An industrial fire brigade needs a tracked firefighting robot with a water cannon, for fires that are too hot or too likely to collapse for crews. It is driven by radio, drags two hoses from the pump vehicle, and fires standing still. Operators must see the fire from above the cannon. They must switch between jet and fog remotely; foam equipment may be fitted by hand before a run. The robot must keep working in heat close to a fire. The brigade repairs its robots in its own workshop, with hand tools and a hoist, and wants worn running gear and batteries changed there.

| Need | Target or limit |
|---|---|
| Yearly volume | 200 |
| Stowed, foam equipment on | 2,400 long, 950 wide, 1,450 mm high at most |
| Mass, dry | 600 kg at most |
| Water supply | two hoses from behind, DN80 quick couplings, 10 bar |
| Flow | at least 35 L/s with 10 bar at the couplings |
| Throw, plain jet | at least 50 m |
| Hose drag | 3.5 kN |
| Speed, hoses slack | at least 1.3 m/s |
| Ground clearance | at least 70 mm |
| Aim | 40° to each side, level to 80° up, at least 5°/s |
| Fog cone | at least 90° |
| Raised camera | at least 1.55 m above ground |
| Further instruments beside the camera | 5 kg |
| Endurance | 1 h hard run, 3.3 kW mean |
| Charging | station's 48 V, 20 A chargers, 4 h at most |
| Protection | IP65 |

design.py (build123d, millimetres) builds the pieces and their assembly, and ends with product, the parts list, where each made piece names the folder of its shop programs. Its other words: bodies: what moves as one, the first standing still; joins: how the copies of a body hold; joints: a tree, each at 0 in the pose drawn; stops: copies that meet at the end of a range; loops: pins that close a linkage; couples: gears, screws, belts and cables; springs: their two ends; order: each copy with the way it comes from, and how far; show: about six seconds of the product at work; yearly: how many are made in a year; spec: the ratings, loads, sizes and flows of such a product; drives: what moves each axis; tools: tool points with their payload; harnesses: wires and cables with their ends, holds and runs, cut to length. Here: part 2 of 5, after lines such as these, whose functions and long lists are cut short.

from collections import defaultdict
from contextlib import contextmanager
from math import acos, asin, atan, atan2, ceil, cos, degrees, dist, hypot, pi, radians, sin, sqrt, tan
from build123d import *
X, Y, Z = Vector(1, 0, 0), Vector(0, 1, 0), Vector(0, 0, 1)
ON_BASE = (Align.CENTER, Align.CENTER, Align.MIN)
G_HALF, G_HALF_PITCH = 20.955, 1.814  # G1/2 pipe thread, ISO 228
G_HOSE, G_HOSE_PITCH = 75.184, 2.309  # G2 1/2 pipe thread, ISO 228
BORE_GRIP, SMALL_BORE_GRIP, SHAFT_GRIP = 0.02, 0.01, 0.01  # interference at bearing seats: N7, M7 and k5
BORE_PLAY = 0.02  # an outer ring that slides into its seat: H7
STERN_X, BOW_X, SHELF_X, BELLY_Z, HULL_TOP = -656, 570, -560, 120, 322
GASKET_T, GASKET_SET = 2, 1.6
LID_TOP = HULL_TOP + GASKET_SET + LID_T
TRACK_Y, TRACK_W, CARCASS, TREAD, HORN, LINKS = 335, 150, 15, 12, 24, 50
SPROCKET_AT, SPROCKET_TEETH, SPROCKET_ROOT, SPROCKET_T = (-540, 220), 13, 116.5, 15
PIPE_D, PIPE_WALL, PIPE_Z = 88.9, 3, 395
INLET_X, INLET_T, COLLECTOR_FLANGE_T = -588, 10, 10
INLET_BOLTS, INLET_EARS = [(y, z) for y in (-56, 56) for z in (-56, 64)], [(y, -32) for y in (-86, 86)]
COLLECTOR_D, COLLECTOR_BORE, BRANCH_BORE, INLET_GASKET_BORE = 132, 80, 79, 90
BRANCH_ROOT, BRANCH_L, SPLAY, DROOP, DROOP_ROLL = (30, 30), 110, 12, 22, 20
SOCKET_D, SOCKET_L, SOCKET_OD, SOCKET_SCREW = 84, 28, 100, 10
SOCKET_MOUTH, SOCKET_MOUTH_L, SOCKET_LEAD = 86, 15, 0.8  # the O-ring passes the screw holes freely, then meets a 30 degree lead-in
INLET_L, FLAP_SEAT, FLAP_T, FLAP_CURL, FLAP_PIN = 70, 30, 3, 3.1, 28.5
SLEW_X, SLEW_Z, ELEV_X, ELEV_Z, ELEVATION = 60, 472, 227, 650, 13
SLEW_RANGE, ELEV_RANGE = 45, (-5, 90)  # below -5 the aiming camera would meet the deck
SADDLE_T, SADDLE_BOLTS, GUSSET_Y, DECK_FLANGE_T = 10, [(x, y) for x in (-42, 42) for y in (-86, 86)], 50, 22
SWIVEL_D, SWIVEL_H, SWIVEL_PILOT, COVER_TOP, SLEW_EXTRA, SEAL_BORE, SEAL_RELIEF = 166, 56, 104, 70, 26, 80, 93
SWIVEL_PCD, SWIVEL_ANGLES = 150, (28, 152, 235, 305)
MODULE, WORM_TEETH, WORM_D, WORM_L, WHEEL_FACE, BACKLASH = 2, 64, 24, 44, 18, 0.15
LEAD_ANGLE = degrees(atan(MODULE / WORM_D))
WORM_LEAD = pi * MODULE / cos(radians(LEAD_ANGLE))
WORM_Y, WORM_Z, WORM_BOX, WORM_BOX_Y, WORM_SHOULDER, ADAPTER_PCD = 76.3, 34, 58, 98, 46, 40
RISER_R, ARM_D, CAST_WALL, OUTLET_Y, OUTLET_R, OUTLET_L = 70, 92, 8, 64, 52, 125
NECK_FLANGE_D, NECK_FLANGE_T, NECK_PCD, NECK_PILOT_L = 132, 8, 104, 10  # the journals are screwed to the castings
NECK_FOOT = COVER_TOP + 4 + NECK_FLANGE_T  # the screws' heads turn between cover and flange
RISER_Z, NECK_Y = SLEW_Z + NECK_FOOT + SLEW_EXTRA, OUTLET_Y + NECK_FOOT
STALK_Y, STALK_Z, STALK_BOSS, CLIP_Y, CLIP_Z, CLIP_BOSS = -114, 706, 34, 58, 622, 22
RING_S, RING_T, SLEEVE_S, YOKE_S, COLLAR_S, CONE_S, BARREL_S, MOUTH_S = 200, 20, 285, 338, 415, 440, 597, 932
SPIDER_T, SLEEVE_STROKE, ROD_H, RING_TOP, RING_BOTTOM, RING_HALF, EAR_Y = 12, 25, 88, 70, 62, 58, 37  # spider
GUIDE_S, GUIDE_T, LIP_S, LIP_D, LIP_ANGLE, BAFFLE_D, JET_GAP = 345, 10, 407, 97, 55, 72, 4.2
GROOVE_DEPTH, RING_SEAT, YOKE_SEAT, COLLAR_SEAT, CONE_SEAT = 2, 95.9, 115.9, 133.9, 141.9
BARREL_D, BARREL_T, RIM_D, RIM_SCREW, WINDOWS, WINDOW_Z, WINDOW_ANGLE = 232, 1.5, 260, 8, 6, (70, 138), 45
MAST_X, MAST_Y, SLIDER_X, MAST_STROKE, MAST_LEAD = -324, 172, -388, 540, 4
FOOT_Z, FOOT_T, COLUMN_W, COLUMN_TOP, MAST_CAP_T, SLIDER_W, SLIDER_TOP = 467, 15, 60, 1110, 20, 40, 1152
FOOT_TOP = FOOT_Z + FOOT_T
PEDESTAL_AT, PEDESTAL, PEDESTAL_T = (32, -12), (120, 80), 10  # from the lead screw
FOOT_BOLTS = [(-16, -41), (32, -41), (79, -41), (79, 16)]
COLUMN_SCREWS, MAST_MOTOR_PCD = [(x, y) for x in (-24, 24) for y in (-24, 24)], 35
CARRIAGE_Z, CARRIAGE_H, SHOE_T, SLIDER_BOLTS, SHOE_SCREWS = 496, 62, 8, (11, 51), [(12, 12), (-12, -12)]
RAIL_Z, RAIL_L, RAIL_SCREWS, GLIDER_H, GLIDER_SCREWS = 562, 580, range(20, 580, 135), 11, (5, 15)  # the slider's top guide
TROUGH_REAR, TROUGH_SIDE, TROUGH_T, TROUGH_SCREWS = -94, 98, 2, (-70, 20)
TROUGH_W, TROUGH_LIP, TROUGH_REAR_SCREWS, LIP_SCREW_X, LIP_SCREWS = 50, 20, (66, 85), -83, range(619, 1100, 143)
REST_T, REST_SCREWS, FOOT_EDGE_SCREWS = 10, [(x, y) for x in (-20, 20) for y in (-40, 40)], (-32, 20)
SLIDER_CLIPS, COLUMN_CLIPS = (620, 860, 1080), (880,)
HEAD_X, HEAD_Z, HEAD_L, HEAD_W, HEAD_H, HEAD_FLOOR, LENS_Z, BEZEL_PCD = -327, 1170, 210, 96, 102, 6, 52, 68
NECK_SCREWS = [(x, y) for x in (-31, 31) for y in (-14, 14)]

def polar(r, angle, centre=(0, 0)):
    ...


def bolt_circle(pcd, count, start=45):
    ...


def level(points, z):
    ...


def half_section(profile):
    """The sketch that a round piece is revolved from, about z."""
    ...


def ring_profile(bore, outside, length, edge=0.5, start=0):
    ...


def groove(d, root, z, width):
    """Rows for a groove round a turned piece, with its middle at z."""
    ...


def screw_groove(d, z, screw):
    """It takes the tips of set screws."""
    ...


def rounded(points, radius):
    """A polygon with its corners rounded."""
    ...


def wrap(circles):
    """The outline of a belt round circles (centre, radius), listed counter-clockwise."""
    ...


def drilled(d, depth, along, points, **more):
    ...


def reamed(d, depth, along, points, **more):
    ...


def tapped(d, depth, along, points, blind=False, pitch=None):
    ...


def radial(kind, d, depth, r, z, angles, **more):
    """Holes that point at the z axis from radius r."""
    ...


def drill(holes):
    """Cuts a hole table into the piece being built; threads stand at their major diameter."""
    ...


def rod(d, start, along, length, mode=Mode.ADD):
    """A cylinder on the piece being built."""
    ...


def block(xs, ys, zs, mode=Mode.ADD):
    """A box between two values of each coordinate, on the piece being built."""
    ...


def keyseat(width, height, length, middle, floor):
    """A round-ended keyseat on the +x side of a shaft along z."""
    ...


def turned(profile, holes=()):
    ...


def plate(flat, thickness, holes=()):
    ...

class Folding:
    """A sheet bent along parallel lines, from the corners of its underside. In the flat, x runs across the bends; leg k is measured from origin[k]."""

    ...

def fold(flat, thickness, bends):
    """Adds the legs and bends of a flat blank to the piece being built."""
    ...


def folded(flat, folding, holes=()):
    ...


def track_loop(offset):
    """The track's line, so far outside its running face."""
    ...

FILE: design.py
def make_track():
    """Endless rubber track: windows for the sprocket, two rows of guide horns, staggered tread blocks. The loop lies in x and y."""
    line, half = track_loop(CARCASS / 2).outer_wire(), TRACK_W / 2
    first = line.param_at_point((SPROCKET_AT[0] - SPROCKET_ROOT - CARCASS / 2, SPROCKET_AT[1], 0))

    def station(k, flip=1):
        at, along = line.position_at((first + k / LINKS) % 1), line.tangent_at((first + k / LINKS) % 1)
        out = along.cross(Z)
        return Plane(at, x_dir=along * flip, z_dir=out if out.dot(at - line.center(CenterOf.BOUNDING_BOX)) > 0 else -out).location

    with BuildPart() as tread:
        with BuildSketch(Plane.XY.offset(-2)):
            Polygon((-16, -52), (16, -52), (16, 14), (34, 36), (34, half - 0.5), (-34, half - 0.5), (-34, 36), (-16, 14), align=None)
        extrude(amount=CARCASS / 2 + TREAD + 3, taper=12)
    with BuildPart() as horns:
        with BuildSketch():
            with GridLocations(0, 42, 1, 2):
                Rectangle(24, 18)
        extrude(amount=-CARCASS / 2 - HORN, taper=10)
    with BuildPart() as piece:
        extrude(track_loop(CARCASS) - track_loop(0), half, both=True)
        with Locations(*[station(k + 0.5, (-1) ** k) for k in range(LINKS)]):
            add(tread.part)
            add(horns.part)
        extrude(track_loop(CARCASS + TREAD), TRACK_W, both=True, mode=Mode.INTERSECT)
        with Locations(*[station(k) for k in range(LINKS)]):
            Box(24, 20, CARCASS + 6, mode=Mode.SUBTRACT)
    return piece.part


# ---------------------------------------------------------------- Inlets and feed pipe

FEED_L = SLEW_X - INLET_X - 3
STANDPIPE_L = SLEW_Z - DECK_FLANGE_T + 4 - PIPE_Z


def mitred_pipe(length):
    """Along x from its square end; the mitre leaves the +y side short."""
    with BuildPart() as piece:
        with BuildSketch(Plane.YZ):
            Circle(PIPE_D / 2)
            Circle(PIPE_D / 2 - PIPE_WALL, mode=Mode.SUBTRACT)
        extrude(amount=length + PIPE_D)
        split(bisect_by=Plane((length, 0, 0), z_dir=(-1, -1, 0)))
    return piece.part


def make_feed_pipe():
    return mitred_pipe(FEED_L)


def make_standpipe():
    return mitred_pipe(STANDPIPE_L)


INLET_PLATE_HOLES = tapped(8, INLET_T, -Z, level(INLET_BOLTS, INLET_T))


def inlet_plate_flat():
    edge = [(100, HULL_TOP - PIPE_Z), (100, -3), (70, -3), (70, 78)]
    with BuildSketch() as flat:
        add(rounded(edge + [(-y, z) for y, z in reversed(edge)], 4))
        Circle(PIPE_D / 2 + 0.2, mode=Mode.SUBTRACT)
        with Locations(*INLET_EARS):
            Circle(3.75, mode=Mode.SUBTRACT)
    return flat.sketch


def make_inlet_plate():
    return plate(inlet_plate_flat(), INLET_T, INLET_PLATE_HOLES)


def collector_flange_flat(bore=COLLECTOR_BORE):
    with BuildSketch() as flat:
        with Locations((0, 4)):
            RectangleRounded(140, 148, 4)
        Circle(bore / 2, mode=Mode.SUBTRACT)
        with Locations(*INLET_BOLTS):
            Circle(4.5, mode=Mode.SUBTRACT)
    return flat.sketch


def make_collector_flange():
    return plate(collector_flange_flat(), COLLECTOR_FLANGE_T)


def make_inlet_gasket():
    return plate(collector_flange_flat(INLET_GASKET_BORE), GASKET_T)


def branch_mouth(side):
    """In the collector, whose x points aft: z runs out of the branch, and x is up."""
    x, y = polar(BRANCH_L, SPLAY, BRANCH_ROOT)
    return Plane((x, side * y, 0), x_dir=Z, z_dir=(*polar(1, side * SPLAY), 0))


def revolved(profile, plane, mode=Mode.ADD):
    """A turned profile about the normal of a plane, on the piece being built."""
    revolve(plane.location * half_section(profile), Axis(plane.origin, plane.z_dir), mode=mode)


def bore_socket(mouth, depth):
    """The socket for a spigot, in the piece being built."""
    lead_in = [(SOCKET_D + 2 * SOCKET_LEAD, -SOCKET_MOUTH_L), (SOCKET_D, -SOCKET_MOUTH_L - SOCKET_LEAD / tan(radians(30)))]
    revolved([(0, 0), (SOCKET_MOUTH, 0), (SOCKET_MOUTH, -SOCKET_MOUTH_L), *lead_in, (SOCKET_D, -depth), (0, -depth)], mouth, Mode.SUBTRACT)


def socket_screws(mouth, angles):
    """Tapped holes for the set screws that lock a spigot in its socket."""
    holes = radial(tapped, 8, 10, SOCKET_OD / 2, -SOCKET_SCREW, angles)
    return [dict(h, at=tuple(mouth.from_local_coords(h["at"])), along=tuple(mouth.from_local_coords(h["along"]) - mouth.origin)) for h in holes]


BRANCH_SCREWS = {side: [-45 * k * side for k in range(-1, 6)] for side in (-1, 1)}  # all round, but for the side that the other branch covers
COLLECTOR_HOLES = [hole for side, angles in BRANCH_SCREWS.items() for hole in socket_screws(branch_mouth(side), angles)]
# The G1/2 drain, in the collector's belly: the lowest place behind the non-return flaps
DRAIN_AT, DRAIN_DIP, DRAIN_BOSS, DRAIN_BOSS_H = (48, 0, -58), 55, 32, 15
DRAIN_FACE = Plane(DRAIN_AT, x_dir=Y, z_dir=(cos(radians(DRAIN_DIP)), 0, -sin(radians(DRAIN_DIP))))
DRAIN_TAP = tapped(G_HALF, 17, -DRAIN_FACE.z_dir, [DRAIN_AT], pitch=G_HALF_PITCH)


def collector_outside(stock=0):
    with BuildPart() as body:
        revolved([(0, 0), (COLLECTOR_D, 0), (COLLECTOR_D, 26, -45), (70, 72), (0, 72)], Plane.YZ)
        revolved([(0, stock), (DRAIN_BOSS - 2 * stock, stock), (DRAIN_BOSS + 2 * DRAIN_BOSS_H, -DRAIN_BOSS_H), (0, -DRAIN_BOSS_H)], DRAIN_FACE)
        for side in (-1, 1):
            revolved([(0, -BRANCH_L - 8), (70, -BRANCH_L - 8), (SOCKET_OD, -40, -60), (SOCKET_OD, 0), (0, 0)], branch_mouth(side))
    return body.part


def collector_waterway():
    with BuildPart() as room:
        revolved([(0, 0), (COLLECTOR_BORE, 0), (COLLECTOR_BORE, 8), (114, 14, -8), (112, 26, -20), (60, 62), (0, 62)], Plane.YZ)
        for side in (-1, 1):
            revolved([(0, -BRANCH_L), (54, -BRANCH_L, -10), (BRANCH_BORE, -40, -60), (BRANCH_BORE, 0), (0, 0)], branch_mouth(side))
    return room.part


def make_collector():
    with BuildPart() as piece:
        add(collector_outside())
        add(collector_waterway(), mode=Mode.SUBTRACT)
        for mouth in map(branch_mouth, (-1, 1)):
            bore_socket(mouth, SOCKET_L + 1)
        drill(COLLECTOR_HOLES + DRAIN_TAP)
    return piece.part


# The spigot of the inlets and the nozzle: a groove for a 79 x 3 O-ring, and one for the set screws
SPIGOT_SEAL, SPIGOT_NECK = -22, 77
SPIGOT = [
    (SOCKET_D - 0.1, -SOCKET_L, 1),
    (SOCKET_D - 0.1, SPIGOT_SEAL - 2), (79.2, SPIGOT_SEAL - 2), (79.2, SPIGOT_SEAL + 2), (SOCKET_D - 0.1, SPIGOT_SEAL + 2),
    (SOCKET_D - 0.1, -SOCKET_SCREW - 4.1), (SPIGOT_NECK, -SOCKET_SCREW - 4.1), (SPIGOT_NECK, -SOCKET_SCREW + 4.1), (SOCKET_MOUTH - 0.1, -SOCKET_SCREW + 4.1),
    (SOCKET_MOUTH - 0.1, 0),
]
INLET_BODY = [
    (72, -SOCKET_L, 0.5), *SPIGOT, (98, 0, 1), (98, 44), (92, 44), (92, 50), (98, 50), (98, INLET_L, 3),
    (82.5, INLET_L), (82.5, INLET_L - 2.4), (G_HOSE, INLET_L - 2.4), (G_HOSE, 42), (54, 42), (54, FLAP_SEAT), (72, FLAP_SEAT),
]
INLET_THREAD = dict(male=False, d=G_HOSE, pitch=G_HOSE_PITCH, start=INLET_L, end=47)
FLAP_Z = FLAP_SEAT - FLAP_T - FLAP_CURL
INLET_BODY_HOLES = [hole for s in (-1, 1) for hole in reamed(6, 30, Y * s, [(FLAP_PIN, -44 * s, FLAP_Z)])]


def make_inlet_body():
    return turned(INLET_BODY, INLET_BODY_HOLES)


FLAP_BENDS = [dict(start=FLAP_PIN, end=FLAP_PIN + radians(270) * (FLAP_CURL + 0.43 * FLAP_T), angle=270, radius=FLAP_CURL, k=0.43)]


def check_flap_flat():
    with BuildSketch() as flat:
        Circle(29)
        Rectangle(FLAP_BENDS[0]["end"], 18.5, align=(Align.MIN, Align.CENTER))
    return flat.sketch


def make_check_flap():
    with BuildPart() as piece:
        fold(check_flap_flat(), FLAP_T, FLAP_BENDS)
    return piece.part


def saddle_flat():
    with BuildSketch() as flat:
        RectangleRounded(116, 204, 10)
        with Locations(*SADDLE_BOLTS):
            Circle(5.5, mode=Mode.SUBTRACT)
    return flat.sketch


def make_saddle():
    return plate(saddle_flat(), SADDLE_T)


def saddle_gusset_flat():
    height = SLEW_Z - DECK_FLANGE_T - HULL_TOP - SADDLE_T
    return rounded([(-52, 0), (52, 0), (40, height), (-40, height)], 0)


def make_saddle_gusset():
    return plate(saddle_gusset_flat(), SADDLE_T)


# ---------------------------------------------------------------- The two swivels: z is the axis, the worm lies along x on the +y side

SWIVEL_BOLTS = [polar(SWIVEL_PCD / 2, a) for a in SWIVEL_ANGLES]
SEAL_SEAT = [(SWIVEL_PILOT - 0.1, 0), (SWIVEL_PILOT - 0.1, 3, 0.5), (SEAL_RELIEF, 3), (SEAL_RELIEF, -1), (SEAL_BORE, -1, 1.5), (SEAL_BORE, -18)]
DECK_FLANGE = [(PIPE_D + 0.4, -18), (PIPE_D + 0.4, -DECK_FLANGE_T), (SWIVEL_D, -DECK_FLANGE_T, 1), (SWIVEL_D, 0, 1), *SEAL_SEAT]
DECK_FLANGE_HOLES = tapped(8, DECK_FLANGE_T, -Z, level(SWIVEL_BOLTS, 0))


def make_deck_flange():
    return turned(DECK_FLANGE, DECK_FLANGE_HOLES)


# 61817 bearings, 85 x 110 x 13, on both sides of the worm wheel; 7201 B bearings, 12 x 32 x 10, face to face on the worm
LOWER_RACE, WHEEL_SEAT, UPPER_RACE, WHEEL_ROOM, SPOT_FACE = 8, 21, 50, 136, 55
JOURNAL_D, RACE_D, WORM_RACE_D = 85 + SHAFT_GRIP, 110 - BORE_GRIP, 32 - SMALL_BORE_GRIP
ADAPTER_SCREWS = bolt_circle(ADAPTER_PCD, 4)
SWIVEL_BOLT_HOLES = drilled(9, SWIVEL_H, -Z, level(SWIVEL_BOLTS, SWIVEL_H))
ADAPTER_TAPS = {s: tapped(4, 10, X * -s, [(s * WORM_BOX, WORM_Y + y, WORM_Z + z) for y, z in ADAPTER_SCREWS], blind=True) for s in (-1, 1)}  # the motor goes on either end
HOUSING_SEAT = 110 + BORE_PLAY
HOUSING_BORES = [(SWIVEL_PILOT, 0), (HOUSING_SEAT, LOWER_RACE), (WHEEL_ROOM, WHEEL_SEAT)]
WORM_NIPPLE = (38, 86, SWIVEL_H)
WEEP_HOLE = radial(drilled, 4, 32, SWIVEL_D / 2, 5.5, [270])  # drains what passes the water seal, ahead of the bearings
HOUSING_HOLES = SWIVEL_BOLT_HOLES + WEEP_HOLE + tapped(6, 13, -Z, [WORM_NIPPLE])


def worm_housing_outline():
    with BuildSketch() as outline:
        Circle(SWIVEL_D / 2)
        add(rounded([(-WORM_BOX, 0), (WORM_BOX, 0), (WORM_BOX, WORM_BOX_Y), (-WORM_BOX, WORM_BOX_Y)], 3))
        fillet([v for v in outline.vertices() if abs(hypot(v.X, v.Y) - SWIVEL_D / 2) < 0.01 and v.Y > 1], 11)
    return outline.sketch


def make_worm_housing():
    with BuildPart() as piece:
        extrude(worm_housing_outline(), SWIVEL_H, dir=Z)
        for d, z in HOUSING_BORES:
            rod(d, (0, 0, z), Z, SWIVEL_H, Mode.SUBTRACT)
        revolved([(0, 0), (HOUSING_SEAT + 2, 0), (HOUSING_SEAT, -1), (0, -1)], Plane.XY.offset(WHEEL_SEAT), Mode.SUBTRACT)
        rod(WORM_RACE_D, (-WORM_BOX, WORM_Y, WORM_Z), X, 2 * WORM_BOX, Mode.SUBTRACT)
        for s in (-1, 1):
            rod(SPOT_FACE, (s * WORM_BOX, WORM_Y, WORM_Z), X * s, 20, Mode.SUBTRACT)
        drill(HOUSING_HOLES + ADAPTER_TAPS[-1] + ADAPTER_TAPS[1])
    return piece.part


# End stops: a hardened pin in the cover runs in a notch of the journal's flange
STOP_PIN, STOP_PIN_L, STOP_PIN_DEPTH, STOP_R = 8, 24, 13, 63.5
# What the cover is taller by, the pin's angle, and how far from there it moves in the notch
SLEW_SWIVEL = dict(extra=SLEW_EXTRA, pin=0, sweep=(-SLEW_RANGE, SLEW_RANGE))
ELEV_SWIVEL = dict(extra=0, pin=180, sweep=[end - ELEVATION for end in ELEV_RANGE])


def cover_profile(swivel):
    top, race, bore = COVER_TOP + swivel["extra"], UPPER_RACE + 13 + swivel["extra"], ARM_D + 0.2
    outside = [(WHEEL_ROOM - 0.06, UPPER_RACE, 1), (WHEEL_ROOM - 0.06, SWIVEL_H), (SWIVEL_D, SWIVEL_H, 1), (SWIVEL_D, top, 1)]
    return [(RACE_D, UPPER_RACE, 1), *outside, (bore, top, 0.8), (bore, race + 1.5), (103, race + 1.5), (103, race), (RACE_D, race)]


def cover_holes(swivel):
    top = COVER_TOP + swivel["extra"]
    return drilled(9, top - SWIVEL_H, -Z, level(SWIVEL_BOLTS, top)) + reamed(STOP_PIN - BORE_GRIP, STOP_PIN_DEPTH + 2, -Z, [(*polar(STOP_R, swivel["pin"]), top)], blind=True)


def make_slew_cover():
    return turned(cover_profile(SLEW_SWIVEL), cover_holes(SLEW_SWIVEL))


def make_elevation_cover():
    return turned(cover_profile(ELEV_SWIVEL), cover_holes(ELEV_SWIVEL))


SWIVEL_SEAL, COVER_SEAL, NECK_SEAL, SWIVEL_KEY = -10, COVER_TOP - 2.8, NECK_FOOT + 5.5, (8, 7, 22, 35, 38.5)
SEAL_LAND = SEAL_BORE - 0.4  # only the O-ring touches the bore, whatever the play of pilot and bearings
NECK_BOLTS, NECK_DOWEL, RISER_D = bolt_circle(NECK_PCD, 8, 22.5), polar(NECK_PCD / 2, 90), 116


def journal_profile(swivel):
    race, weather, foot, static = [z + swivel["extra"] for z in (UPPER_RACE + 13, COVER_SEAL, NECK_FOOT, NECK_SEAL)]
    spigot = [(SEAL_LAND, -16, 1), *groove(SEAL_LAND, 75.1, SWIVEL_SEAL, 4), (SEAL_LAND, 0)]
    circlip = [(JOURNAL_D, LOWER_RACE - 3.15), (81.5, LOWER_RACE - 3.15), (81.5, LOWER_RACE), (JOURNAL_D, LOWER_RACE)]  # DIN 471
    flange = [(ARM_D, foot - NECK_FLANGE_T), (NECK_FLANGE_D, foot - NECK_FLANGE_T, 0.5), (NECK_FLANGE_D, foot, 1)]
    pilot = [(SOCKET_D - 0.1, foot), *groove(SOCKET_D - 0.1, 79.2, static, 4), (SOCKET_D - 0.1, foot + NECK_PILOT_L, 1)]
    return [(66, -16, 1), *spigot, (JOURNAL_D, 0, 1), *circlip, (JOURNAL_D, race), (ARM_D, race), *groove(ARM_D, 89, weather, 2.6), *flange, *pilot, (66, foot + NECK_PILOT_L, 4)]


def journal_holes(swivel):
    under = NECK_FOOT + swivel["extra"] - NECK_FLANGE_T
    return drilled(6.6, NECK_FLANGE_T, Z, level(NECK_BOLTS, under)) + reamed(6, NECK_FLANGE_T, Z, [(*NECK_DOWEL, under)])


def stop_notch(swivel):
    beside, root = degrees(asin(STOP_PIN / 2 / STOP_R)), STOP_R - STOP_PIN / 2 - 0.5
    start, end = swivel["pin"] + swivel["sweep"][0] - beside, swivel["pin"] + swivel["sweep"][1] + beside
    with BuildSketch() as notch:
        with BuildLine():
            inner, outer = [CenterArc((0, 0), r, start, end - start) for r in (root, root + 11)]
            Line(inner @ 0, outer @ 0)
            Line(inner @ 1, outer @ 1)
        make_face()
        fillet(notch.vertices(), 3.5)
    return notch.sketch


def journal(swivel):
    under = NECK_FOOT + swivel["extra"] - NECK_FLANGE_T
    with BuildPart() as piece:
        revolve(half_section(journal_profile(swivel)), Axis.Z)
        keyseat(*SWIVEL_KEY)
        extrude(Pos(0, 0, under) * stop_notch(swivel), NECK_FLANGE_T, dir=Z, mode=Mode.SUBTRACT)
        drill(journal_holes(swivel))
    return piece.part


def make_slew_journal():
    return journal(SLEW_SWIVEL)


def make_elevation_journal():
    return journal(ELEV_SWIVEL)


SLEW_SPACER = ring_profile(85.2, 92, SLEW_EXTRA, 0.3)


def make_slew_spacer():
    return turned(SLEW_SPACER)


WHEEL_PD = MODULE * WORM_TEETH / cos(radians(LEAD_ANGLE))
TEETH_Z = (WORM_Z - WHEEL_FACE / 2, WORM_Z + WHEEL_FACE / 2)
# The rim is throated round the worm, and the flanks are the envelope of its thread, so that they bear along lines
WORM_WHEEL_D, THROAT_R, WORM_TIP_R, TIP_ROOM = 134.5, WORM_D / 2 - MODULE, WORM_D / 2 + MODULE, 0.3 * MODULE
WORM_WHEEL = [
    (85.08, WHEEL_SEAT, 0.5), (92.5, WHEEL_SEAT), (102, TEETH_Z[0]), (WORM_WHEEL_D, TEETH_Z[0]),
    (WORM_WHEEL_D, TEETH_Z[1]), (102, TEETH_Z[1]), (102, UPPER_RACE - 2), (92.5, UPPER_RACE), (85.08, UPPER_RACE, 0.5),
]
WORM_WHEEL_KEYWAY = (8, 45.7)
# The hobber cannot cut a throat, so the gaps are milled, and only where the worm runs between the stops of either swivel
TOOTH_PITCH, WORM_REACH = 360 / WORM_TEETH, degrees(atan(WORM_L / 2 / (WORM_Y - WORM_TIP_R)))
TOOTH_GAPS = range(int((90 - SLEW_RANGE - WORM_REACH) / TOOTH_PITCH), ceil((90 + ELEV_SWIVEL["sweep"][1] + WORM_REACH) / TOOTH_PITCH))


def flank_point(h, u, side):
    """Radius and angle on the wheel that a point of the worm's flank touches: h above the worm's axis, and u from it toward the wheel."""
    r, rise, slope, pitch_r = hypot(h, u), WORM_LEAD / 2 / pi, tan(radians(20)), WHEEL_PD / 2
    along = side * (WORM_LEAD / 4 + BACKLASH / 2 - (r - WORM_D / 2) * slope) + rise * atan2(h, u)
    touch = (pitch_r + u - WORM_Y) / (side * slope * u / r + rise * h / r**2)  # there the flank's normal passes through the pitch point
    return hypot(WORM_Y - u, touch), degrees(atan2(touch, WORM_Y - u) + (along - touch) / pitch_r)


def tooth_gap(h):
    """The section of one gap, h above the worm's axis: two flanks and a round root."""
    tip, rim = sqrt(WORM_TIP_R**2 - h**2), WORM_Y - WORM_WHEEL_D / 2
    flanks = [[flank_point(h, u, side) for u in (tip, (tip + rim) / 2, rim)] for side in (-1, 1)]
    root = polar(WORM_Y - sqrt((WORM_TIP_R + TIP_ROOM) ** 2 - h**2), sum(flank[0][1] for flank in flanks) / 2)
    with BuildSketch(Plane.XY.offset(WORM_Z + h)) as gap:
        with BuildLine():
            right, left = [ThreePointArc(*[polar(*point) for point in flank]) for flank in flanks]
            ThreePointArc(right @ 0, root, left @ 0)
            Line(right @ 1, left @ 1)
        make_face()
    return gap.sketch


def make_worm_wheel():
    """The long hub faces the cover. Each pair is blued and run in on the bench."""
    width, reach = WORM_WHEEL_KEYWAY
    with BuildPart() as one_gap:
        loft([tooth_gap(k * (WHEEL_FACE + 1) / 8) for k in range(-4, 5)])
    with BuildPart() as piece:
        revolve(half_section(WORM_WHEEL), Axis.Z)
        block((0, reach), (-width / 2, width / 2), (WHEEL_SEAT, UPPER_RACE), Mode.SUBTRACT)
        with Locations((0, 0, WORM_Z)):
            Torus(WORM_Y, THROAT_R, mode=Mode.SUBTRACT)
        with PolarLocations(0, len(TOOTH_GAPS), (TOOTH_GAPS[0] + 0.5) * TOOTH_PITCH, len(TOOTH_GAPS) * TOOTH_PITCH):
            add(one_gap.part, mode=Mode.SUBTRACT)
    return piece.part


WORM_END, WORM_FLAT, WORM_ROOT, WORM_SEAT = 94, (4, 79), WORM_D - 2.5 * MODULE, 12 + SHAFT_GRIP
WORM_GAP = WORM_LEAD / 2 - 2.5 * MODULE * tan(radians(20))  # the groove's width at its root
WORM = [
    (0, -WORM_SHOULDER - 11), (WORM_SEAT, -WORM_SHOULDER - 11, 0.5), (WORM_SEAT, -WORM_SHOULDER), (17, -WORM_SHOULDER), (17, -WORM_L / 2),
    (WORM_D + 2 * MODULE, -WORM_L / 2, 3), (WORM_D + 2 * MODULE, WORM_L / 2, 3), (17, WORM_L / 2), (17, WORM_SHOULDER),
    (WORM_SEAT, WORM_SHOULDER), (WORM_SEAT, WORM_BOX, 0.5), (9.97, WORM_BOX), (9.97, WORM_END, 0.5), (0, WORM_END),
]


def make_worm():
    """Single start, right hand, self-locking; at z = 0 the groove faces +x."""
    root, depth = WORM_ROOT / 2, 2.5 * MODULE
    flare = WORM_GAP / 2 + depth * tan(radians(20))
    with BuildPart() as one_turn:
        with BuildLine() as path:
            Helix(WORM_LEAD, WORM_LEAD, WORM_D / 2)
        with BuildSketch(Plane.XZ):
            Polygon((root, -WORM_GAP / 2), (root + depth, -flare), (root + depth, flare), (root, WORM_GAP / 2), align=None)
        sweep(path=path.line, is_frenet=True)
    with BuildPart() as piece:
        revolve(half_section(WORM), Axis.Z)
        for k in range(-4, 4):
            with Locations((0, 0, k * WORM_LEAD)):
                add(one_turn.part, mode=Mode.SUBTRACT)
        block((WORM_FLAT[0], 6), (-6, 6), (WORM_FLAT[1], WORM_END), Mode.SUBTRACT)
    return piece.part


WORM_CAP_T, SLEW_CAP_T, WORM_PILOT = 4, 17, [(26, -2), (31.9, -2, 0.3), (31.9, 0)]
WORM_CAP_FLAT = 20  # from the worm's axis, on the side away from the wheel: there the cap swings past the riser
SHIM_T = 0.5  # nominal: the fitter picks the shim that sets the bearings' end play


def worm_cap_profile(thickness):
    return [(26, SHIM_T - 2), (31.9, SHIM_T - 2, 0.3), (31.9, 0), (51, 0), (51, thickness, 0.5), (0, thickness), (0, 0), (26, 0)]


def worm_cap_holes(thickness):
    return drilled(4.5, thickness, -Z, level(ADAPTER_SCREWS, thickness), countersink=9.2)


def make_worm_cap():
    with BuildPart() as piece:
        revolve(half_section(worm_cap_profile(WORM_CAP_T)), Axis.Z)
        split(bisect_by=Plane.YZ.offset(-WORM_CAP_FLAT))
        drill(worm_cap_holes(WORM_CAP_T))
    return piece.part


def make_slew_worm_cap():
    return turned(worm_cap_profile(SLEW_CAP_T), worm_cap_holes(SLEW_CAP_T))


ADAPTER_FLOOR, ADAPTER_SET_Z, ADAPTER_SET_ANGLES = 18, 32, (120, 210)
MOTOR_ADAPTER = [*WORM_PILOT, (54, 0), (54, 12), (62, 17), (62, 52, 1), (52.05, 52, 0.5), (52.05, ADAPTER_FLOOR), (26, ADAPTER_FLOOR)]
MOTOR_ADAPTER_HOLES = drilled(4.5, ADAPTER_FLOOR, -Z, level(ADAPTER_SCREWS, ADAPTER_FLOOR), countersink=9.2) + radial(tapped, 5, 7, 31, ADAPTER_SET_Z, ADAPTER_SET_ANGLES)


def make_motor_adapter():
    return turned(MOTOR_ADAPTER, MOTOR_ADAPTER_HOLES)


# ---------------------------------------------------------------- The monitor's castings

RISER_H, ARM_BORE = ELEV_Z - RISER_Z, ARM_D - 2 * CAST_WALL
RECESS_DEPTH, RECESS_LEAD, NECK_DOWEL_DEPTH = NECK_PILOT_L + 0.5, 1, 8


def neck_holes(face):
    """In a casting, for a journal's screws and dowel; the face's normal points into the casting."""
    on_face = lambda points: [face.from_local_coords(p) for p in level(points, 0)]
    return tapped(6, 12, face.z_dir, on_face(NECK_BOLTS), blind=True) + reamed(6, NECK_DOWEL_DEPTH + 3, face.z_dir, on_face([NECK_DOWEL]), blind=True)


def seat_journal(face):
    """The recess for a journal's pilot and O-ring, with its holes, in the piece being built."""
    revolved([(0, 0), (SOCKET_D + 2 * RECESS_LEAD, 0), (SOCKET_D, RECESS_LEAD / tan(radians(30))), (SOCKET_D, RECESS_DEPTH), (0, RECESS_DEPTH)], face, Mode.SUBTRACT)
    drill(neck_holes(face))


def riser_body(bore=0, past=0):
    """The elbow that rises from the slew swivel and narrows toward the right; with a bore, the room inside it."""
    knee = RISER_H - RISER_R
    rows = [((0, 0, -past), 0, RISER_D)]
    rows += [((0, *polar(RISER_R, a, (-RISER_R, knee))), a, d) for a, d in ((15, 114), (30, 112), (45, 109), (60, 106), (75, 102), (90, 99))]
    with BuildPart() as body:
        for stretch in (rows, [rows[-1], ((0, -NECK_Y - past, RISER_H), 90, ARM_D)]):
            for centre, angle, d in stretch:
                with BuildSketch(Plane(centre, x_dir=X, z_dir=(0, *polar(1, 90 + angle)))):
                    Circle((bore or d) / 2)
            loft()
    return body.part


WELD_BEVEL = 5


def weld_bevel(end):
    """Half of the V for the butt weld, on a pipe end of the piece being built."""
    revolved([(ARM_D - 2 * WELD_BEVEL, 0), (ARM_D + 4, 0), (ARM_D + 4, -WELD_BEVEL - 2)], end, Mode.SUBTRACT)


RISER_FACE, RISER_END = Plane((0, 0, 0), x_dir=Y, z_dir=Z), Plane((0, -NECK_Y, RISER_H), z_dir=-Y)
STALK_TAP = tapped(G_HALF, 22, -Z, [(0, STALK_Y, STALK_Z - RISER_Z)], pitch=G_HALF_PITCH)
CLIP_TAP = tapped(5, 8, -Y, [(0, CLIP_Y, CLIP_Z - RISER_Z)], blind=True)


def riser_outside(stock=0):
    with BuildPart() as body:
        add(riser_body())
        rod(STALK_BOSS, (0, STALK_Y, STALK_Z - RISER_Z + stock), -Z, 30)
        rod(CLIP_BOSS, (0, CLIP_Y + stock, CLIP_Z - RISER_Z), -Y, 35)
    return body.part


def make_riser():
    with BuildPart() as piece:
        add(riser_outside())
        add(riser_body(ARM_BORE, 0.5), mode=Mode.SUBTRACT)
        seat_journal(RISER_FACE)
        weld_bevel(RISER_END)
        drill(STALK_TAP + CLIP_TAP)
    return piece.part


BEND_R = (ELEV_X - SLEW_X) / 2  # riser and return bend part in different planes, so they are two castings, welded
BEND_FACE, BEND_END = Plane((BEND_R, 0, 0), x_dir=(cos(radians(ELEVATION)), 0, sin(radians(ELEVATION))), z_dir=-Y), Plane((-BEND_R, 0, 0), z_dir=Y)


def return_bend_body(d):
    with BuildPart() as body:
        with BuildSketch(Plane.XZ):
            with Locations((-BEND_R, 0)):
                Circle(d / 2)
        revolve(axis=Axis.Z, revolution_arc=180)
    return body.part


def return_bend_outside():
    with BuildPart() as body:
        add(return_bend_body(ARM_D))
        revolved([(0, 0), (RISER_D, 0), (RISER_D, 20, -6), (60, 44), (0, 44)], BEND_FACE)
    return body.part


def make_return_bend():
    with BuildPart() as piece:
        add(return_bend_outside())
        add(return_bend_body(ARM_BORE), mode=Mode.SUBTRACT)
        seat_journal(BEND_FACE)
        weld_bevel(BEND_END)
    return piece.part


OUTLET_FLANGE = Plane((0, -OUTLET_Y, 0), x_dir=X, z_dir=-Y)
OUTLET_MOUTH = Plane((OUTLET_L, 0, 0), x_dir=Z, z_dir=X)
OUTLET_SCREWS = range(30, 360, 60)
OUTLET_TAPS = tapped(8, 19, Y, [OUTLET_FLANGE.from_local_coords(p) for p in level(SWIVEL_BOLTS, 0)])
OUTLET_HOLES = socket_screws(OUTLET_MOUTH, OUTLET_SCREWS)


def outlet_pipe(d):
    with BuildPart() as body:
        with BuildLine() as path:
            FilletPolyline((0, -OUTLET_Y), (0, 0), (OUTLET_L, 0), radius=OUTLET_R)
        with BuildSketch(OUTLET_FLANGE):
            Circle(d / 2)
        sweep(path=path.line)
    return body.part

def outlet_outside():
    with BuildPart() as body:
        add(outlet_pipe(ARM_D))
        revolved([(0, 0), (SWIVEL_D, 0), (SWIVEL_D, -13, -3), (0, -32)], OUTLET_FLANGE)
        revolved([(0, 0), (SOCKET_OD, 0), (SOCKET_OD, -42), (ARM_D - 6, -50), (0, -50)], OUTLET_MOUTH)
    return body.part


def make_outlet_elbow():
    with BuildPart() as piece:
        add(outlet_outside())
        add(outlet_pipe(ARM_BORE), mode=Mode.SUBTRACT)
        rod(SWIVEL_PILOT - 0.1, OUTLET_FLANGE.origin, -Y, 3)
        revolved([(0, 3), *SEAL_SEAT[2:], (0, -18)], OUTLET_FLANGE, Mode.SUBTRACT)
        bore_socket(OUTLET_MOUTH, SOCKET_L + SPIDER_T)
        drill(OUTLET_TAPS + OUTLET_HOLES)
    return piece.part


# ---------------------------------------------------------------- Nozzle and foam barrel: z runs along the jet, x is up

NOZZLE_L, NOZZLE_SEAL, NOZZLE_BORE, NOZZLE_D, SPIDER_BORE = LIP_S - OUTLET_L, 245, 65, 99.6, 70
NOZZLE_COLLAR = (RING_S + RING_T - OUTLET_L, SLEEVE_S - SLEEVE_STROKE - 3 - OUTLET_L)
FLARE_L = (LIP_D - NOZZLE_BORE) / 2 / tan(radians(LIP_ANGLE))
SLEEVE_BORE, GUIDE_RINGS, GUIDE_RING_W = 100, (168, 270), 9.5  # the sleeve runs on two PTFE rings in grooves to ISO 10766
NOZZLE_GROOVES = sorted([(NOZZLE_SEAL, 4), *[(z, GUIDE_RING_W + 0.2) for z in GUIDE_RINGS]])
NOZZLE_BODY = [
    (NOZZLE_BORE, 8 - SOCKET_L), (SPIDER_BORE, -SOCKET_L), *SPIGOT, (RING_SEAT, 0, 1), *screw_groove(RING_SEAT, NOZZLE_COLLAR[0] - RING_T / 2, 8),
    (RING_SEAT, NOZZLE_COLLAR[0]), (108, NOZZLE_COLLAR[0], 1), (108, NOZZLE_COLLAR[1], 1), (NOZZLE_D, NOZZLE_COLLAR[1]),
    *[row for z, width in NOZZLE_GROOVES for row in groove(NOZZLE_D, 95, z, width)],
    (NOZZLE_D, NOZZLE_L, 0.8), (LIP_D, NOZZLE_L), (NOZZLE_BORE, NOZZLE_L - FLARE_L),
]


def make_nozzle_body():
    return turned(NOZZLE_BODY)


def spider_flat():
    """Three arms hold the baffle against 4.1 kN at 10 bar, at 125 MPa."""
    with BuildSketch() as flat:
        Circle(SOCKET_D / 2 - 0.2)
        Circle(SPIDER_BORE / 2, mode=Mode.SUBTRACT)
        with PolarLocations(19, 3):
            Rectangle(38, 10)
        Circle(13)
        fillet([v for v in flat.vertices() if hypot(v.X, v.Y) < SPIDER_BORE / 2 + 1], 3)
        Circle(6.2, mode=Mode.SUBTRACT)
    return flat.sketch


def make_spider():
    return plate(spider_flat(), SPIDER_T)


BAFFLE_GUIDE_HOLES = tapped(12, GUIDE_T, -Z, [(0, 0, GUIDE_T)])


def baffle_guide_flat():
    """Three vanes centre the baffle's rod in the bore, close behind the lip."""
    with BuildSketch() as flat:
        with PolarLocations(19, 3):
            Rectangle(38, 8)
        Circle(12)
        fillet([v for v in flat.vertices() if hypot(v.X, v.Y) < 13], 3)
        Circle(NOZZLE_BORE / 2 - 0.15, mode=Mode.INTERSECT)
    return flat.sketch


def make_baffle_guide():
    return plate(baffle_guide_flat(), GUIDE_T, BAFFLE_GUIDE_HOLES)


BAFFLE_S = LIP_S - FLARE_L + (BAFFLE_D - NOZZLE_BORE) / 2 / tan(radians(LIP_ANGLE)) + JET_GAP / sin(radians(LIP_ANGLE))
BAFFLE_FACE, BAFFLE_BACK = 10, 9.5
BAFFLE = [(0, -BAFFLE_BACK), (20, -BAFFLE_BACK), (BAFFLE_D, 0), (BAFFLE_D, BAFFLE_FACE, 1), (0, BAFFLE_FACE)]
BAFFLE_HOLES = tapped(12, BAFFLE_FACE + BAFFLE_BACK, -Z, [(0, 0, BAFFLE_FACE)])


def make_baffle():
    return turned(BAFFLE, BAFFLE_HOLES)


YOKE_T, SLEEVE_L, SLEEVE_NOSE = 12, CONE_S - SLEEVE_S, COLLAR_S - SLEEVE_S
YOKE_SHOULDER, COLLAR_L = YOKE_S + YOKE_T - SLEEVE_S, CONE_S - COLLAR_S
SLEEVE_RIBS = [row for z in (100, 113) for row in ((146, z), (140, z), (140, z + 4), (146, z + 4))]
# Run forward, the sleeve's straight bore turns the sheet of water into a jet; drawn back, it ends at the lip and frees a 110 degree fog
PATTERN_SLEEVE = [
    (SLEEVE_BORE, 0, 1.5), (112.1, 0, 1), (112.1, 13), (YOKE_SEAT, 13, 0.5), *screw_groove(YOKE_SEAT, YOKE_SHOULDER - YOKE_T / 2, 6),
    (YOKE_SEAT, YOKE_SHOULDER), (124, YOKE_SHOULDER), (146, 88), *SLEEVE_RIBS, (146, SLEEVE_NOSE), (COLLAR_SEAT, SLEEVE_NOSE),
    *screw_groove(COLLAR_SEAT, SLEEVE_NOSE + COLLAR_L / 2, 8), (COLLAR_SEAT, SLEEVE_L - 1, 1), (122, SLEEVE_L - 1), (SLEEVE_BORE, LIP_S + SLEEVE_STROKE - SLEEVE_S),
]
BAYONET_W, BAYONET_R, BAYONET_TURN = 10, COLLAR_SEAT / 2 - GROOVE_DEPTH, 45  # two slots let the foam collar's pins into the groove


def make_pattern_sleeve():
    with BuildPart() as piece:
        revolve(half_section(PATTERN_SLEEVE), Axis.Z)
        for s in (-1, 1):
            block((s * BAYONET_R, s * COLLAR_SEAT), (-BAYONET_W / 2, BAYONET_W / 2), (SLEEVE_NOSE + COLLAR_L / 2, SLEEVE_L), Mode.SUBTRACT)
    return piece.part


SCRAPER_RING = [(101.2, -3, 0.5), (120, -3, 1), (120, 13, 0.5), (112, 13, 0.5), (112, 0), (101.2, 0)]


def make_scraper_ring():
    return turned(SCRAPER_RING)


YOKE_SCREWS = (120, 240)
SLEEVE_YOKE_HOLES = radial(tapped, 6, 10, 67, YOKE_T / 2, YOKE_SCREWS)


def sleeve_yoke_flat():
    with BuildSketch() as flat:
        Circle(67)
        add(wrap([((50, 0), 24), ((ROD_H, 0), 13)]))
        Circle(58.1, mode=Mode.SUBTRACT)
        with Locations((ROD_H, 0)):
            Circle(4.5, mode=Mode.SUBTRACT)
    return flat.sketch


def make_sleeve_yoke():
    return plate(sleeve_yoke_flat(), YOKE_T, SLEEVE_YOKE_HOLES)


RING_CLIP_H = -22
NOZZLE_RING_HOLES = [
    *tapped(5, 12, -X, [(RING_TOP, s * EAR_Y, RING_T / 2) for s in (-1, 1)], blind=True),
    *tapped(5, 12, X, [(-RING_BOTTOM, s * EAR_Y, RING_T / 2) for s in (-1, 1)], blind=True),
    *tapped(5, 8, Y, [(RING_CLIP_H, -RING_HALF, RING_T / 2)], blind=True),
    *radial(tapped, 8, 15, RING_BOTTOM, RING_T / 2, [180]),
]


def nozzle_ring_flat():
    edge = [(RING_TOP, 45), (30, RING_HALF), (-40, RING_HALF), (-RING_BOTTOM, 45)]
    with BuildSketch() as flat:
        add(rounded(edge + [(x, -y) for x, y in reversed(edge)], 3))
        Circle(48.1, mode=Mode.SUBTRACT)
    return flat.sketch


def make_nozzle_ring():
    return plate(nozzle_ring_flat(), RING_T, NOZZLE_RING_HOLES)


COLLAR_PINS, COLLAR_SCREW, COLLAR_BORE, CONE_SCREWS, CONE_SCREW_Z = (0, 180), 270, 126, (0, 150, 210), 10
FUNNEL_FLANGE, FUNNEL_FLANGE_T = 130, 3  # the water draws the funnel's flange against a step in the collar
FUNNEL_STEP = [(COLLAR_BORE, COLLAR_L + FUNNEL_FLANGE_T, 0.5), (FUNNEL_FLANGE + 0.5, COLLAR_L + FUNNEL_FLANGE_T), (FUNNEL_FLANGE + 0.5, COLLAR_L)]
FOAM_COLLAR = [
    (134, 0, 1), (166, 0, -5), (166, COLLAR_L, -3), (CONE_SEAT, COLLAR_L), *screw_groove(CONE_SEAT, COLLAR_L + CONE_SCREW_Z, 6),
    (CONE_SEAT, COLLAR_L + 18, 1), (COLLAR_BORE, COLLAR_L + 18, 0.5), *FUNNEL_STEP, (134, COLLAR_L),
]
FOAM_COLLAR_HOLES = radial(tapped, 8, 17, 83, COLLAR_L / 2, [COLLAR_SCREW]) + radial(reamed, 8 - BORE_GRIP, 17, 83, COLLAR_L / 2, COLLAR_PINS)


def make_foam_collar():
    return turned(FOAM_COLLAR, FOAM_COLLAR_HOLES)


RIM_SCREWS = (45, 135, 225, 315)
CONE_FLOOR = BARREL_S - CONE_S
CONE_L = CONE_FLOOR + 17
CONE_OUTSIDE = [(156, 0), (156, 20), (226, CONE_FLOOR - 10), (RIM_D, CONE_FLOOR - 10, -5), (RIM_D, CONE_L, -3)]
CONE_INSIDE = [(BARREL_D + 0.8, CONE_L, 1), (BARREL_D + 0.8, CONE_FLOOR), (219, CONE_FLOOR), (142.4, 20), (142.4, 0)]
INTAKE_CONE_HOLES = radial(tapped, 6, 8, 78, CONE_SCREW_Z, CONE_SCREWS) + radial(tapped, 6, 15, RIM_D / 2, BARREL_S + RIM_SCREW - CONE_S, RIM_SCREWS)


def cone_window():
    """One air window, on the +x side. Its sides are radial, so that the two halves of the die form it."""
    with BuildPart() as cutter:
        with BuildSketch(Plane.XY.offset(WINDOW_Z[0])):
            Polygon(*[polar(r, s * WINDOW_ANGLE / 2) for r, s in ((70, -1), (130, -1), (130, 1), (70, 1))], align=None)
        extrude(amount=WINDOW_Z[1] - WINDOW_Z[0])
        fillet([edge for edge in cutter.edges() if abs(edge.length - 60) < 0.01], 8)
    return cutter.part


def make_intake_cone(holes=INTAKE_CONE_HOLES):
    with BuildPart() as piece:
        revolve(half_section(CONE_OUTSIDE + CONE_INSIDE), Axis.Z)
        with PolarLocations(0, WINDOWS):
            add(cone_window(), mode=Mode.SUBTRACT)
        drill(holes)
    return piece.part


# The funnel leads the jet past the windows; the air that it draws flows round it, through 23,000 mm2
MIXING_FUNNEL = [
    (122, 0), (FUNNEL_FLANGE, 0, 0.5), (FUNNEL_FLANGE, FUNNEL_FLANGE_T), (COLLAR_BORE + 0.08, FUNNEL_FLANGE_T), (COLLAR_BORE + 0.08, 18),
    (118, WINDOW_Z[1]), (113, WINDOW_Z[1]), (113, 60),
]


def make_mixing_funnel():
    return turned(MIXING_FUNNEL)


BARREL_L = MOUTH_S - BARREL_S - 6
FOAM_BARREL_HOLES = [hole for z in (RIM_SCREW, BARREL_L - RIM_SCREW) for hole in radial(drilled, 6.2, 3, BARREL_D / 2, z, RIM_SCREWS)]


def make_foam_barrel():
    with BuildPart() as piece:
        Cylinder(BARREL_D / 2, BARREL_L, align=ON_BASE)
        Hole(BARREL_D / 2 - BARREL_T)
        drill(FOAM_BARREL_HOLES)
    return piece.part


MOUTH_RIM = [(BARREL_D + 0.6, -17, 1), (RIM_D, -17, -4), (RIM_D, 6, -4), (BARREL_D - 4, 6, 1), (BARREL_D - 4, 0), (BARREL_D + 0.6, 0)]
MOUTH_RIM_HOLES = radial(tapped, 6, 15, RIM_D / 2, -RIM_SCREW, RIM_SCREWS)


def make_mouth_rim():
    return turned(MOUTH_RIM, MOUTH_RIM_HOLES)


# The cooling sprinkler on its stalk
SPRINKLER_L, LOCK_RING_L = 64, 22
SPRINKLER_BODY = [(12, 0), (54, 0, 3), (54, 10), (50, 10), (50, 14), (54, 14), (54, SPRINKLER_L, 1), (24, SPRINKLER_L), (24, 104, 1.2), (12, 104)]
SPRINKLER_THREAD = dict(male=True, d=24, pitch=1.5, start=104, end=SPRINKLER_L + 3)
SPRINKLER_BODY_HOLES = tapped(G_HALF, 16, Z, [(0, 0, 0)], blind=True, pitch=G_HALF_PITCH)
SPRINKLER_RING = [(24.3, 0, 0.5), (54, 0, 1), (54, LOCK_RING_L, 1), (24.3, LOCK_RING_L, 0.5)]
# Twelve 2 mm jets, 1.2 L/s, strike the cap's cone: its teeth turn the water down onto monitor and deck, its notches let it out as far as the tracks
STEM_D, STEM_TOP, STEM_BORE_L, SPRAY_JETS = 42, 57, 44, range(0, 360, 30)
CAP_RIM, CAP_TOP, CAP_D, NOTCHES, NOTCH_W, NOTCH_TOP = 34, 62, 72, range(0, 360, 24), 6, 39.5
SPRINKLER_HEAD = [(0, 0), (52, 0, 1), (52, 14), (STEM_D - 0.1, 14), (STEM_D - 0.1, STEM_TOP, 1), (0, STEM_TOP)]
SPRINKLER_HEAD_HOLES = [
    *[dict(hole, depth=STEM_BORE_L) for hole in tapped(24, 22, Z, [(0, 0, 0)], blind=True, pitch=1.5)],
    *radial(drilled, 2, 11, STEM_D / 2, 42, SPRAY_JETS),
    *tapped(6, 9, -Z, [(0, 0, STEM_TOP)]),
]
SPRINKLER_CAP = [(66, CAP_RIM), (CAP_D, CAP_RIM, 1), (CAP_D, 56, -4), (40, CAP_TOP), (0, CAP_TOP), (0, STEM_TOP), (STEM_D, STEM_TOP), (STEM_D, 44.5), (60, NOTCH_TOP)]
SPRINKLER_CAP_HOLES = drilled(6.6, CAP_TOP - STEM_TOP, -Z, [(0, 0, CAP_TOP)], countersink=13.6)


def make_sprinkler_body():
    return turned(SPRINKLER_BODY, SPRINKLER_BODY_HOLES)


def make_sprinkler_ring():
    return turned(SPRINKLER_RING)


def make_sprinkler_head():
    bore = SPRINKLER_HEAD_HOLES[0]["d"]
    with BuildPart() as piece:
        revolve(half_section(SPRINKLER_HEAD), Axis.Z)
        drill(SPRINKLER_HEAD_HOLES)
        revolved([(0, 0), (bore, 0), (0, 0.3 * bore)], Plane.XY.offset(STEM_BORE_L), Mode.SUBTRACT)  # the drill's point
    return piece.part


def make_sprinkler_cap():
    with BuildPart() as piece:
        revolve(half_section(SPRINKLER_CAP), Axis.Z)
        with Locations((0, 0, CAP_RIM)), PolarLocations(CAP_D / 2, len(NOTCHES)):
            Box(16, NOTCH_W, NOTCH_TOP - CAP_RIM, align=ON_BASE, mode=Mode.SUBTRACT)
        drill(SPRINKLER_CAP_HOLES)
    return piece.part


# ---------------------------------------------------------------- Mast: x and y from the lead screw

PEDESTAL_H = FOOT_Z - PEDESTAL_T - LID_TOP
PEDESTAL_WINDOW = (60, 100)  # open down to the lid: water runs out, and a hand reaches the motor's plug
SLIDER_OFF = SLIDER_X - MAST_X
MAST_CABLE_AT = (50, 12)


def box_tube(width, depth, wall, corner, length, holes=()):
    with BuildPart() as piece:
        with BuildSketch():
            RectangleRounded(width, depth, corner)
            RectangleRounded(width - 2 * wall, depth - 2 * wall, corner - wall, mode=Mode.SUBTRACT)
        extrude(amount=length)
        drill(holes)
    return piece.part


PEDESTAL_TUBE, SLIDER_TUBE = (*PEDESTAL, 4, 8), (SLIDER_W, SLIDER_W, 3, 4)


def pedestal_window():
    width, height = PEDESTAL_WINDOW
    with BuildSketch(Plane.YZ.offset(PEDESTAL[0] / 2)) as window:
        with Locations((0, height)):
            RectangleRounded(width, height + 24, 24, align=(Align.CENTER, Align.MAX))
    return window.sketch


def make_mast_pedestal():
    with BuildPart() as piece:
        add(box_tube(*PEDESTAL_TUBE, PEDESTAL_H))
        extrude(pedestal_window(), PEDESTAL_TUBE[2], dir=-X, mode=Mode.SUBTRACT)
    return piece.part


PEDESTAL_PLATE_HOLES = tapped(8, PEDESTAL_T, -Z, level(FOOT_BOLTS, PEDESTAL_T))


def pedestal_plate_flat():
    with BuildSketch() as flat:
        with Locations(PEDESTAL_AT):
            RectangleRounded(*PEDESTAL, 8)
        Circle(22, mode=Mode.SUBTRACT)
        with Locations((22, 0)):
            RectangleRounded(24, 18, 3, mode=Mode.SUBTRACT)  # lets the motor's socket through
        with Locations(MAST_CABLE_AT):
            Circle(9, mode=Mode.SUBTRACT)
    return flat.sketch


def make_pedestal_plate():
    return plate(pedestal_plate_flat(), PEDESTAL_T, PEDESTAL_PLATE_HOLES)


MAST_MOTOR_SCREWS = bolt_circle(MAST_MOTOR_PCD, 4, 0)
MAST_FOOT_HOLES = [
    *drilled(9, FOOT_T, -Z, level(FOOT_BOLTS, FOOT_T)),
    *drilled(4.5, FOOT_T, -Z, level(MAST_MOTOR_SCREWS, FOOT_T)),
    *tapped(16, FOOT_T, -Z, level([MAST_CABLE_AT], FOOT_T), pitch=1.5),
    *drilled(6.6, FOOT_T, Z, level(COLUMN_SCREWS, 0), countersink=13.6),
    *tapped(5, 12, -Y, [(x, TROUGH_SIDE, FOOT_T / 2) for x in TROUGH_SCREWS], blind=True),
    *tapped(5, 12, X, [(TROUGH_REAR, y, FOOT_T / 2) for y in TROUGH_REAR_SCREWS + FOOT_EDGE_SCREWS], blind=True),
    *tapped(5, FOOT_T, -Z, [(SLIDER_OFF + x, y, FOOT_T) for x, y in REST_SCREWS]),
]
MAST_BEARING = (10, 26, 8)  # 6000
MAST_SEAT, MAST_SEAL_T = MAST_BEARING[1] - SMALL_BORE_GRIP, 4
FOOT_SEAT_DEPTH = MAST_BEARING[2] + MAST_SEAL_T  # a lip seal lies over the lower bearing
SCREW_PLAY = 0.2  # the screw's upper end slides in its bearing, and a shim sets this end play


def mast_foot_flat():
    return rounded([(TROUGH_REAR, -55), (113, -55), (113, 45), (60, TROUGH_SIDE), (TROUGH_REAR, TROUGH_SIDE)], 5)


def make_mast_foot():
    with BuildPart() as piece:
        extrude(mast_foot_flat(), FOOT_T, dir=Z)
        rod(MAST_SEAT, (0, 0, FOOT_T), -Z, FOOT_SEAT_DEPTH, Mode.SUBTRACT)
        rod(18, (0, 0, 0), Z, FOOT_T, Mode.SUBTRACT)
        drill(MAST_FOOT_HOLES)
    return piece.part


SLIDER_REST_HOLES = drilled(5.5, REST_T, -Z, level(REST_SCREWS, REST_T))


def slider_rest_flat():
    with BuildSketch() as flat:
        RectangleRounded(58, 96, 5)
    return flat.sketch


def make_slider_rest():
    return plate(slider_rest_flat(), REST_T, SLIDER_REST_HOLES)


COLUMN_L = COLUMN_TOP - FOOT_TOP
COLUMN_HALF = [(-26, 11), (-30, 11), (-30, 28), (-28, 30), (28, 30), (30, 28)]
COLUMN_ROOM = [(-26, 18), (-18, 18), (-18, 26), (18, 26), (18, 18), (26, 18)]
COLUMN_SECTION = COLUMN_HALF + [(x, -y) for x, y in COLUMN_HALF[::-1] + COLUMN_ROOM] + COLUMN_ROOM[::-1]
MAST_COLUMN_HOLES = [
    *tapped(6, 18, Z, level(COLUMN_SCREWS, 0), blind=True),
    *tapped(6, 18, -Z, level(COLUMN_SCREWS, COLUMN_L), blind=True),
    *tapped(3, 4, -Y, [(0, COLUMN_W / 2, z - FOOT_TOP) for z in COLUMN_CLIPS]),
]


def make_mast_column():
    return plate(rounded(COLUMN_SECTION, 0), COLUMN_L, MAST_COLUMN_HOLES)


CAP_REAR = SLIDER_OFF + SLIDER_W / 2 + GLIDER_H
MAST_CAP_HOLES = [
    *tapped(4, 10, X, [(CAP_REAR, 0, z) for z in GLIDER_SCREWS], blind=True),
    *drilled(6.6, MAST_CAP_T, Z, level(COLUMN_SCREWS, 0)),
    *tapped(5, 12, -Y, [(x, TROUGH_SIDE, MAST_CAP_T / 2) for x in TROUGH_SCREWS], blind=True),
]


def mast_cap_flat():
    return rounded([(CAP_REAR, -35), (36, -35), (36, TROUGH_SIDE), (TROUGH_REAR, TROUGH_SIDE), (TROUGH_REAR, 48), (CAP_REAR, 48)], 4)


def make_mast_cap():
    with BuildPart() as piece:
        extrude(mast_cap_flat(), MAST_CAP_T, dir=Z)
        rod(MAST_SEAT, (0, 0, 0), Z, MAST_BEARING[2], Mode.SUBTRACT)
        rod(18, (0, 0, 0), Z, MAST_BEARING[2] + 2, Mode.SUBTRACT)
        drill(MAST_CAP_HOLES)
    return piece.part


NUT_D, NUT_L = 26, 32
CARRIAGE_HOLES = [
    *tapped(4, 10, Z, level(SHOE_SCREWS, 0), blind=True),
    *tapped(4, 10, -Z, level(SHOE_SCREWS, CARRIAGE_H), blind=True),
    *tapped(8, 18, X, [(SLIDER_OFF + SLIDER_W / 2, 0, z) for z in SLIDER_BOLTS], blind=True),
    *radial(tapped, 5, 6, 18, NUT_L / 2, [0]),
]


def carriage_outline():
    edge = [(18, 17.5), (-18, 17.5), (-18, 10), (SLIDER_OFF + SLIDER_W / 2, 10)]
    with BuildSketch() as outline:
        Polygon(*edge, *[(x, -y) for x, y in reversed(edge)], align=None)
        fillet([v for v in outline.vertices() if abs(v.X + 18) < 0.01 and abs(v.Y) < 11], 7.2)
    return outline.sketch


def make_carriage():
    with BuildPart() as piece:
        extrude(carriage_outline(), CARRIAGE_H, dir=Z)
        rod(18, (0, 0, 0), Z, CARRIAGE_H, Mode.SUBTRACT)
        rod(NUT_D + 0.05, (0, 0, 0), Z, NUT_L, Mode.SUBTRACT)
        drill(CARRIAGE_HOLES)
    return piece.part


SHOE_SPAN, SHOE_PAD, SHOE_BORE = 51.4, 34, 17  # 0.6 under the column's inside, for the extrusion's scatter and the acetal's growth in heat
GUIDE_SHOE_HOLES = drilled(4.5, SHOE_T, -Z, level(SHOE_SCREWS, SHOE_T), countersink=9.2)


def guide_shoe_flat(stock=0):
    with BuildSketch() as flat:
        Rectangle(SHOE_SPAN + 2 * stock, SHOE_PAD)
        Rectangle(SHOE_PAD, SHOE_SPAN + 2 * stock)
        fillet(flat.vertices(), 1.8)
        Circle(SHOE_BORE / 2, mode=Mode.SUBTRACT)
    return flat.sketch


def make_guide_shoe():
    return plate(guide_shoe_flat(), SHOE_T, GUIDE_SHOE_HOLES)


SLIDER_L = SLIDER_TOP - CARRIAGE_Z
MAST_SLIDER_HOLES = [
    *drilled(8.5, SLIDER_W, X, [(-SLIDER_W / 2, 0, z) for z in SLIDER_BOLTS]),
    *tapped(3, 3, -Y, [(4, SLIDER_W / 2, z - CARRIAGE_Z) for z in SLIDER_CLIPS]),
    *tapped(3, 3, -X, [(SLIDER_W / 2, 0, RAIL_Z - CARRIAGE_Z + z) for z in RAIL_SCREWS]),
]


def make_mast_slider():
    return box_tube(*SLIDER_TUBE, SLIDER_L, MAST_SLIDER_HOLES)


BLOCK_W, BLOCK_T = SLIDER_W - 2 * SLIDER_TUBE[2] - 0.2, 20
SLIDER_BLOCK_HOLES = drilled(9, BLOCK_W, X, [(-BLOCK_W / 2, z, BLOCK_T / 2) for z in SLIDER_BOLTS])


def slider_block_flat():
    """It fills the slider's foot, so that the screws clamp through solid metal."""
    with BuildSketch() as flat:
        RectangleRounded(BLOCK_W, CARRIAGE_H, 2, align=(Align.CENTER, Align.MIN))
    return flat.sketch


def make_slider_block():
    return plate(slider_block_flat(), BLOCK_T, SLIDER_BLOCK_HOLES)


HEAD_BRACKET_T = HEAD_Z - HEAD_FLOOR - SLIDER_TOP
HEAD_BRACKET_HOLES = drilled(5.5, HEAD_BRACKET_T, -Z, level(NECK_SCREWS, HEAD_BRACKET_T))


def head_bracket_flat():
    with BuildSketch() as flat:
        RectangleRounded(80, 46, 5)
    return flat.sketch


def make_head_bracket():
    return plate(head_bracket_flat(), HEAD_BRACKET_T, HEAD_BRACKET_HOLES)


TROUGH_H = COLUMN_TOP + MAST_CAP_T - FOOT_Z
TROUGH = Folding([(-TROUGH_LIP, 0), (0, 0), (0, TROUGH_W), (-170, TROUGH_W)], TROUGH_T, TROUGH_T)
LIP_ENDS = (FOOT_T + 1, TROUGH_H - MAST_CAP_T - 1)


def cable_trough_flat():
    _, rear, side = TROUGH.origin
    edge = TROUGH.bends[0]["end"] + 3
    lip = [(edge, LIP_ENDS[1]), (0, LIP_ENDS[1]), (0, LIP_ENDS[0]), (edge, LIP_ENDS[0])]
    with BuildSketch() as flat:
        add(rounded([(edge, 0), (side + 135, 0), (side + 135, 500), (side + 165, TROUGH_H), (edge, TROUGH_H), *lip], 2))
        with Locations(*[(side + 95, z) for z in (170, 330, 490)]):
            add(rounded([(-22, -6), (22, -26), (22, 6), (-22, 26)], 2), mode=Mode.SUBTRACT)
        with Locations(*[(side + x - TROUGH_REAR + TROUGH_T, z) for x in TROUGH_SCREWS for z in (FOOT_T / 2, TROUGH_H - MAST_CAP_T / 2)]):
            Circle(2.9, mode=Mode.SUBTRACT)
        with Locations(*[(rear + TROUGH_W - TROUGH_T - TROUGH_SIDE + y, FOOT_T / 2) for y in TROUGH_REAR_SCREWS]):
            Circle(2.9, mode=Mode.SUBTRACT)
        with Locations(*[(TROUGH_LIP - TROUGH_T + TROUGH_REAR - LIP_SCREW_X, z - FOOT_Z) for z in LIP_SCREWS]):
            Circle(2.25, mode=Mode.SUBTRACT)
    return flat.sketch


def make_cable_trough():
    return folded(cable_trough_flat(), TROUGH)


STRIP_T = 6
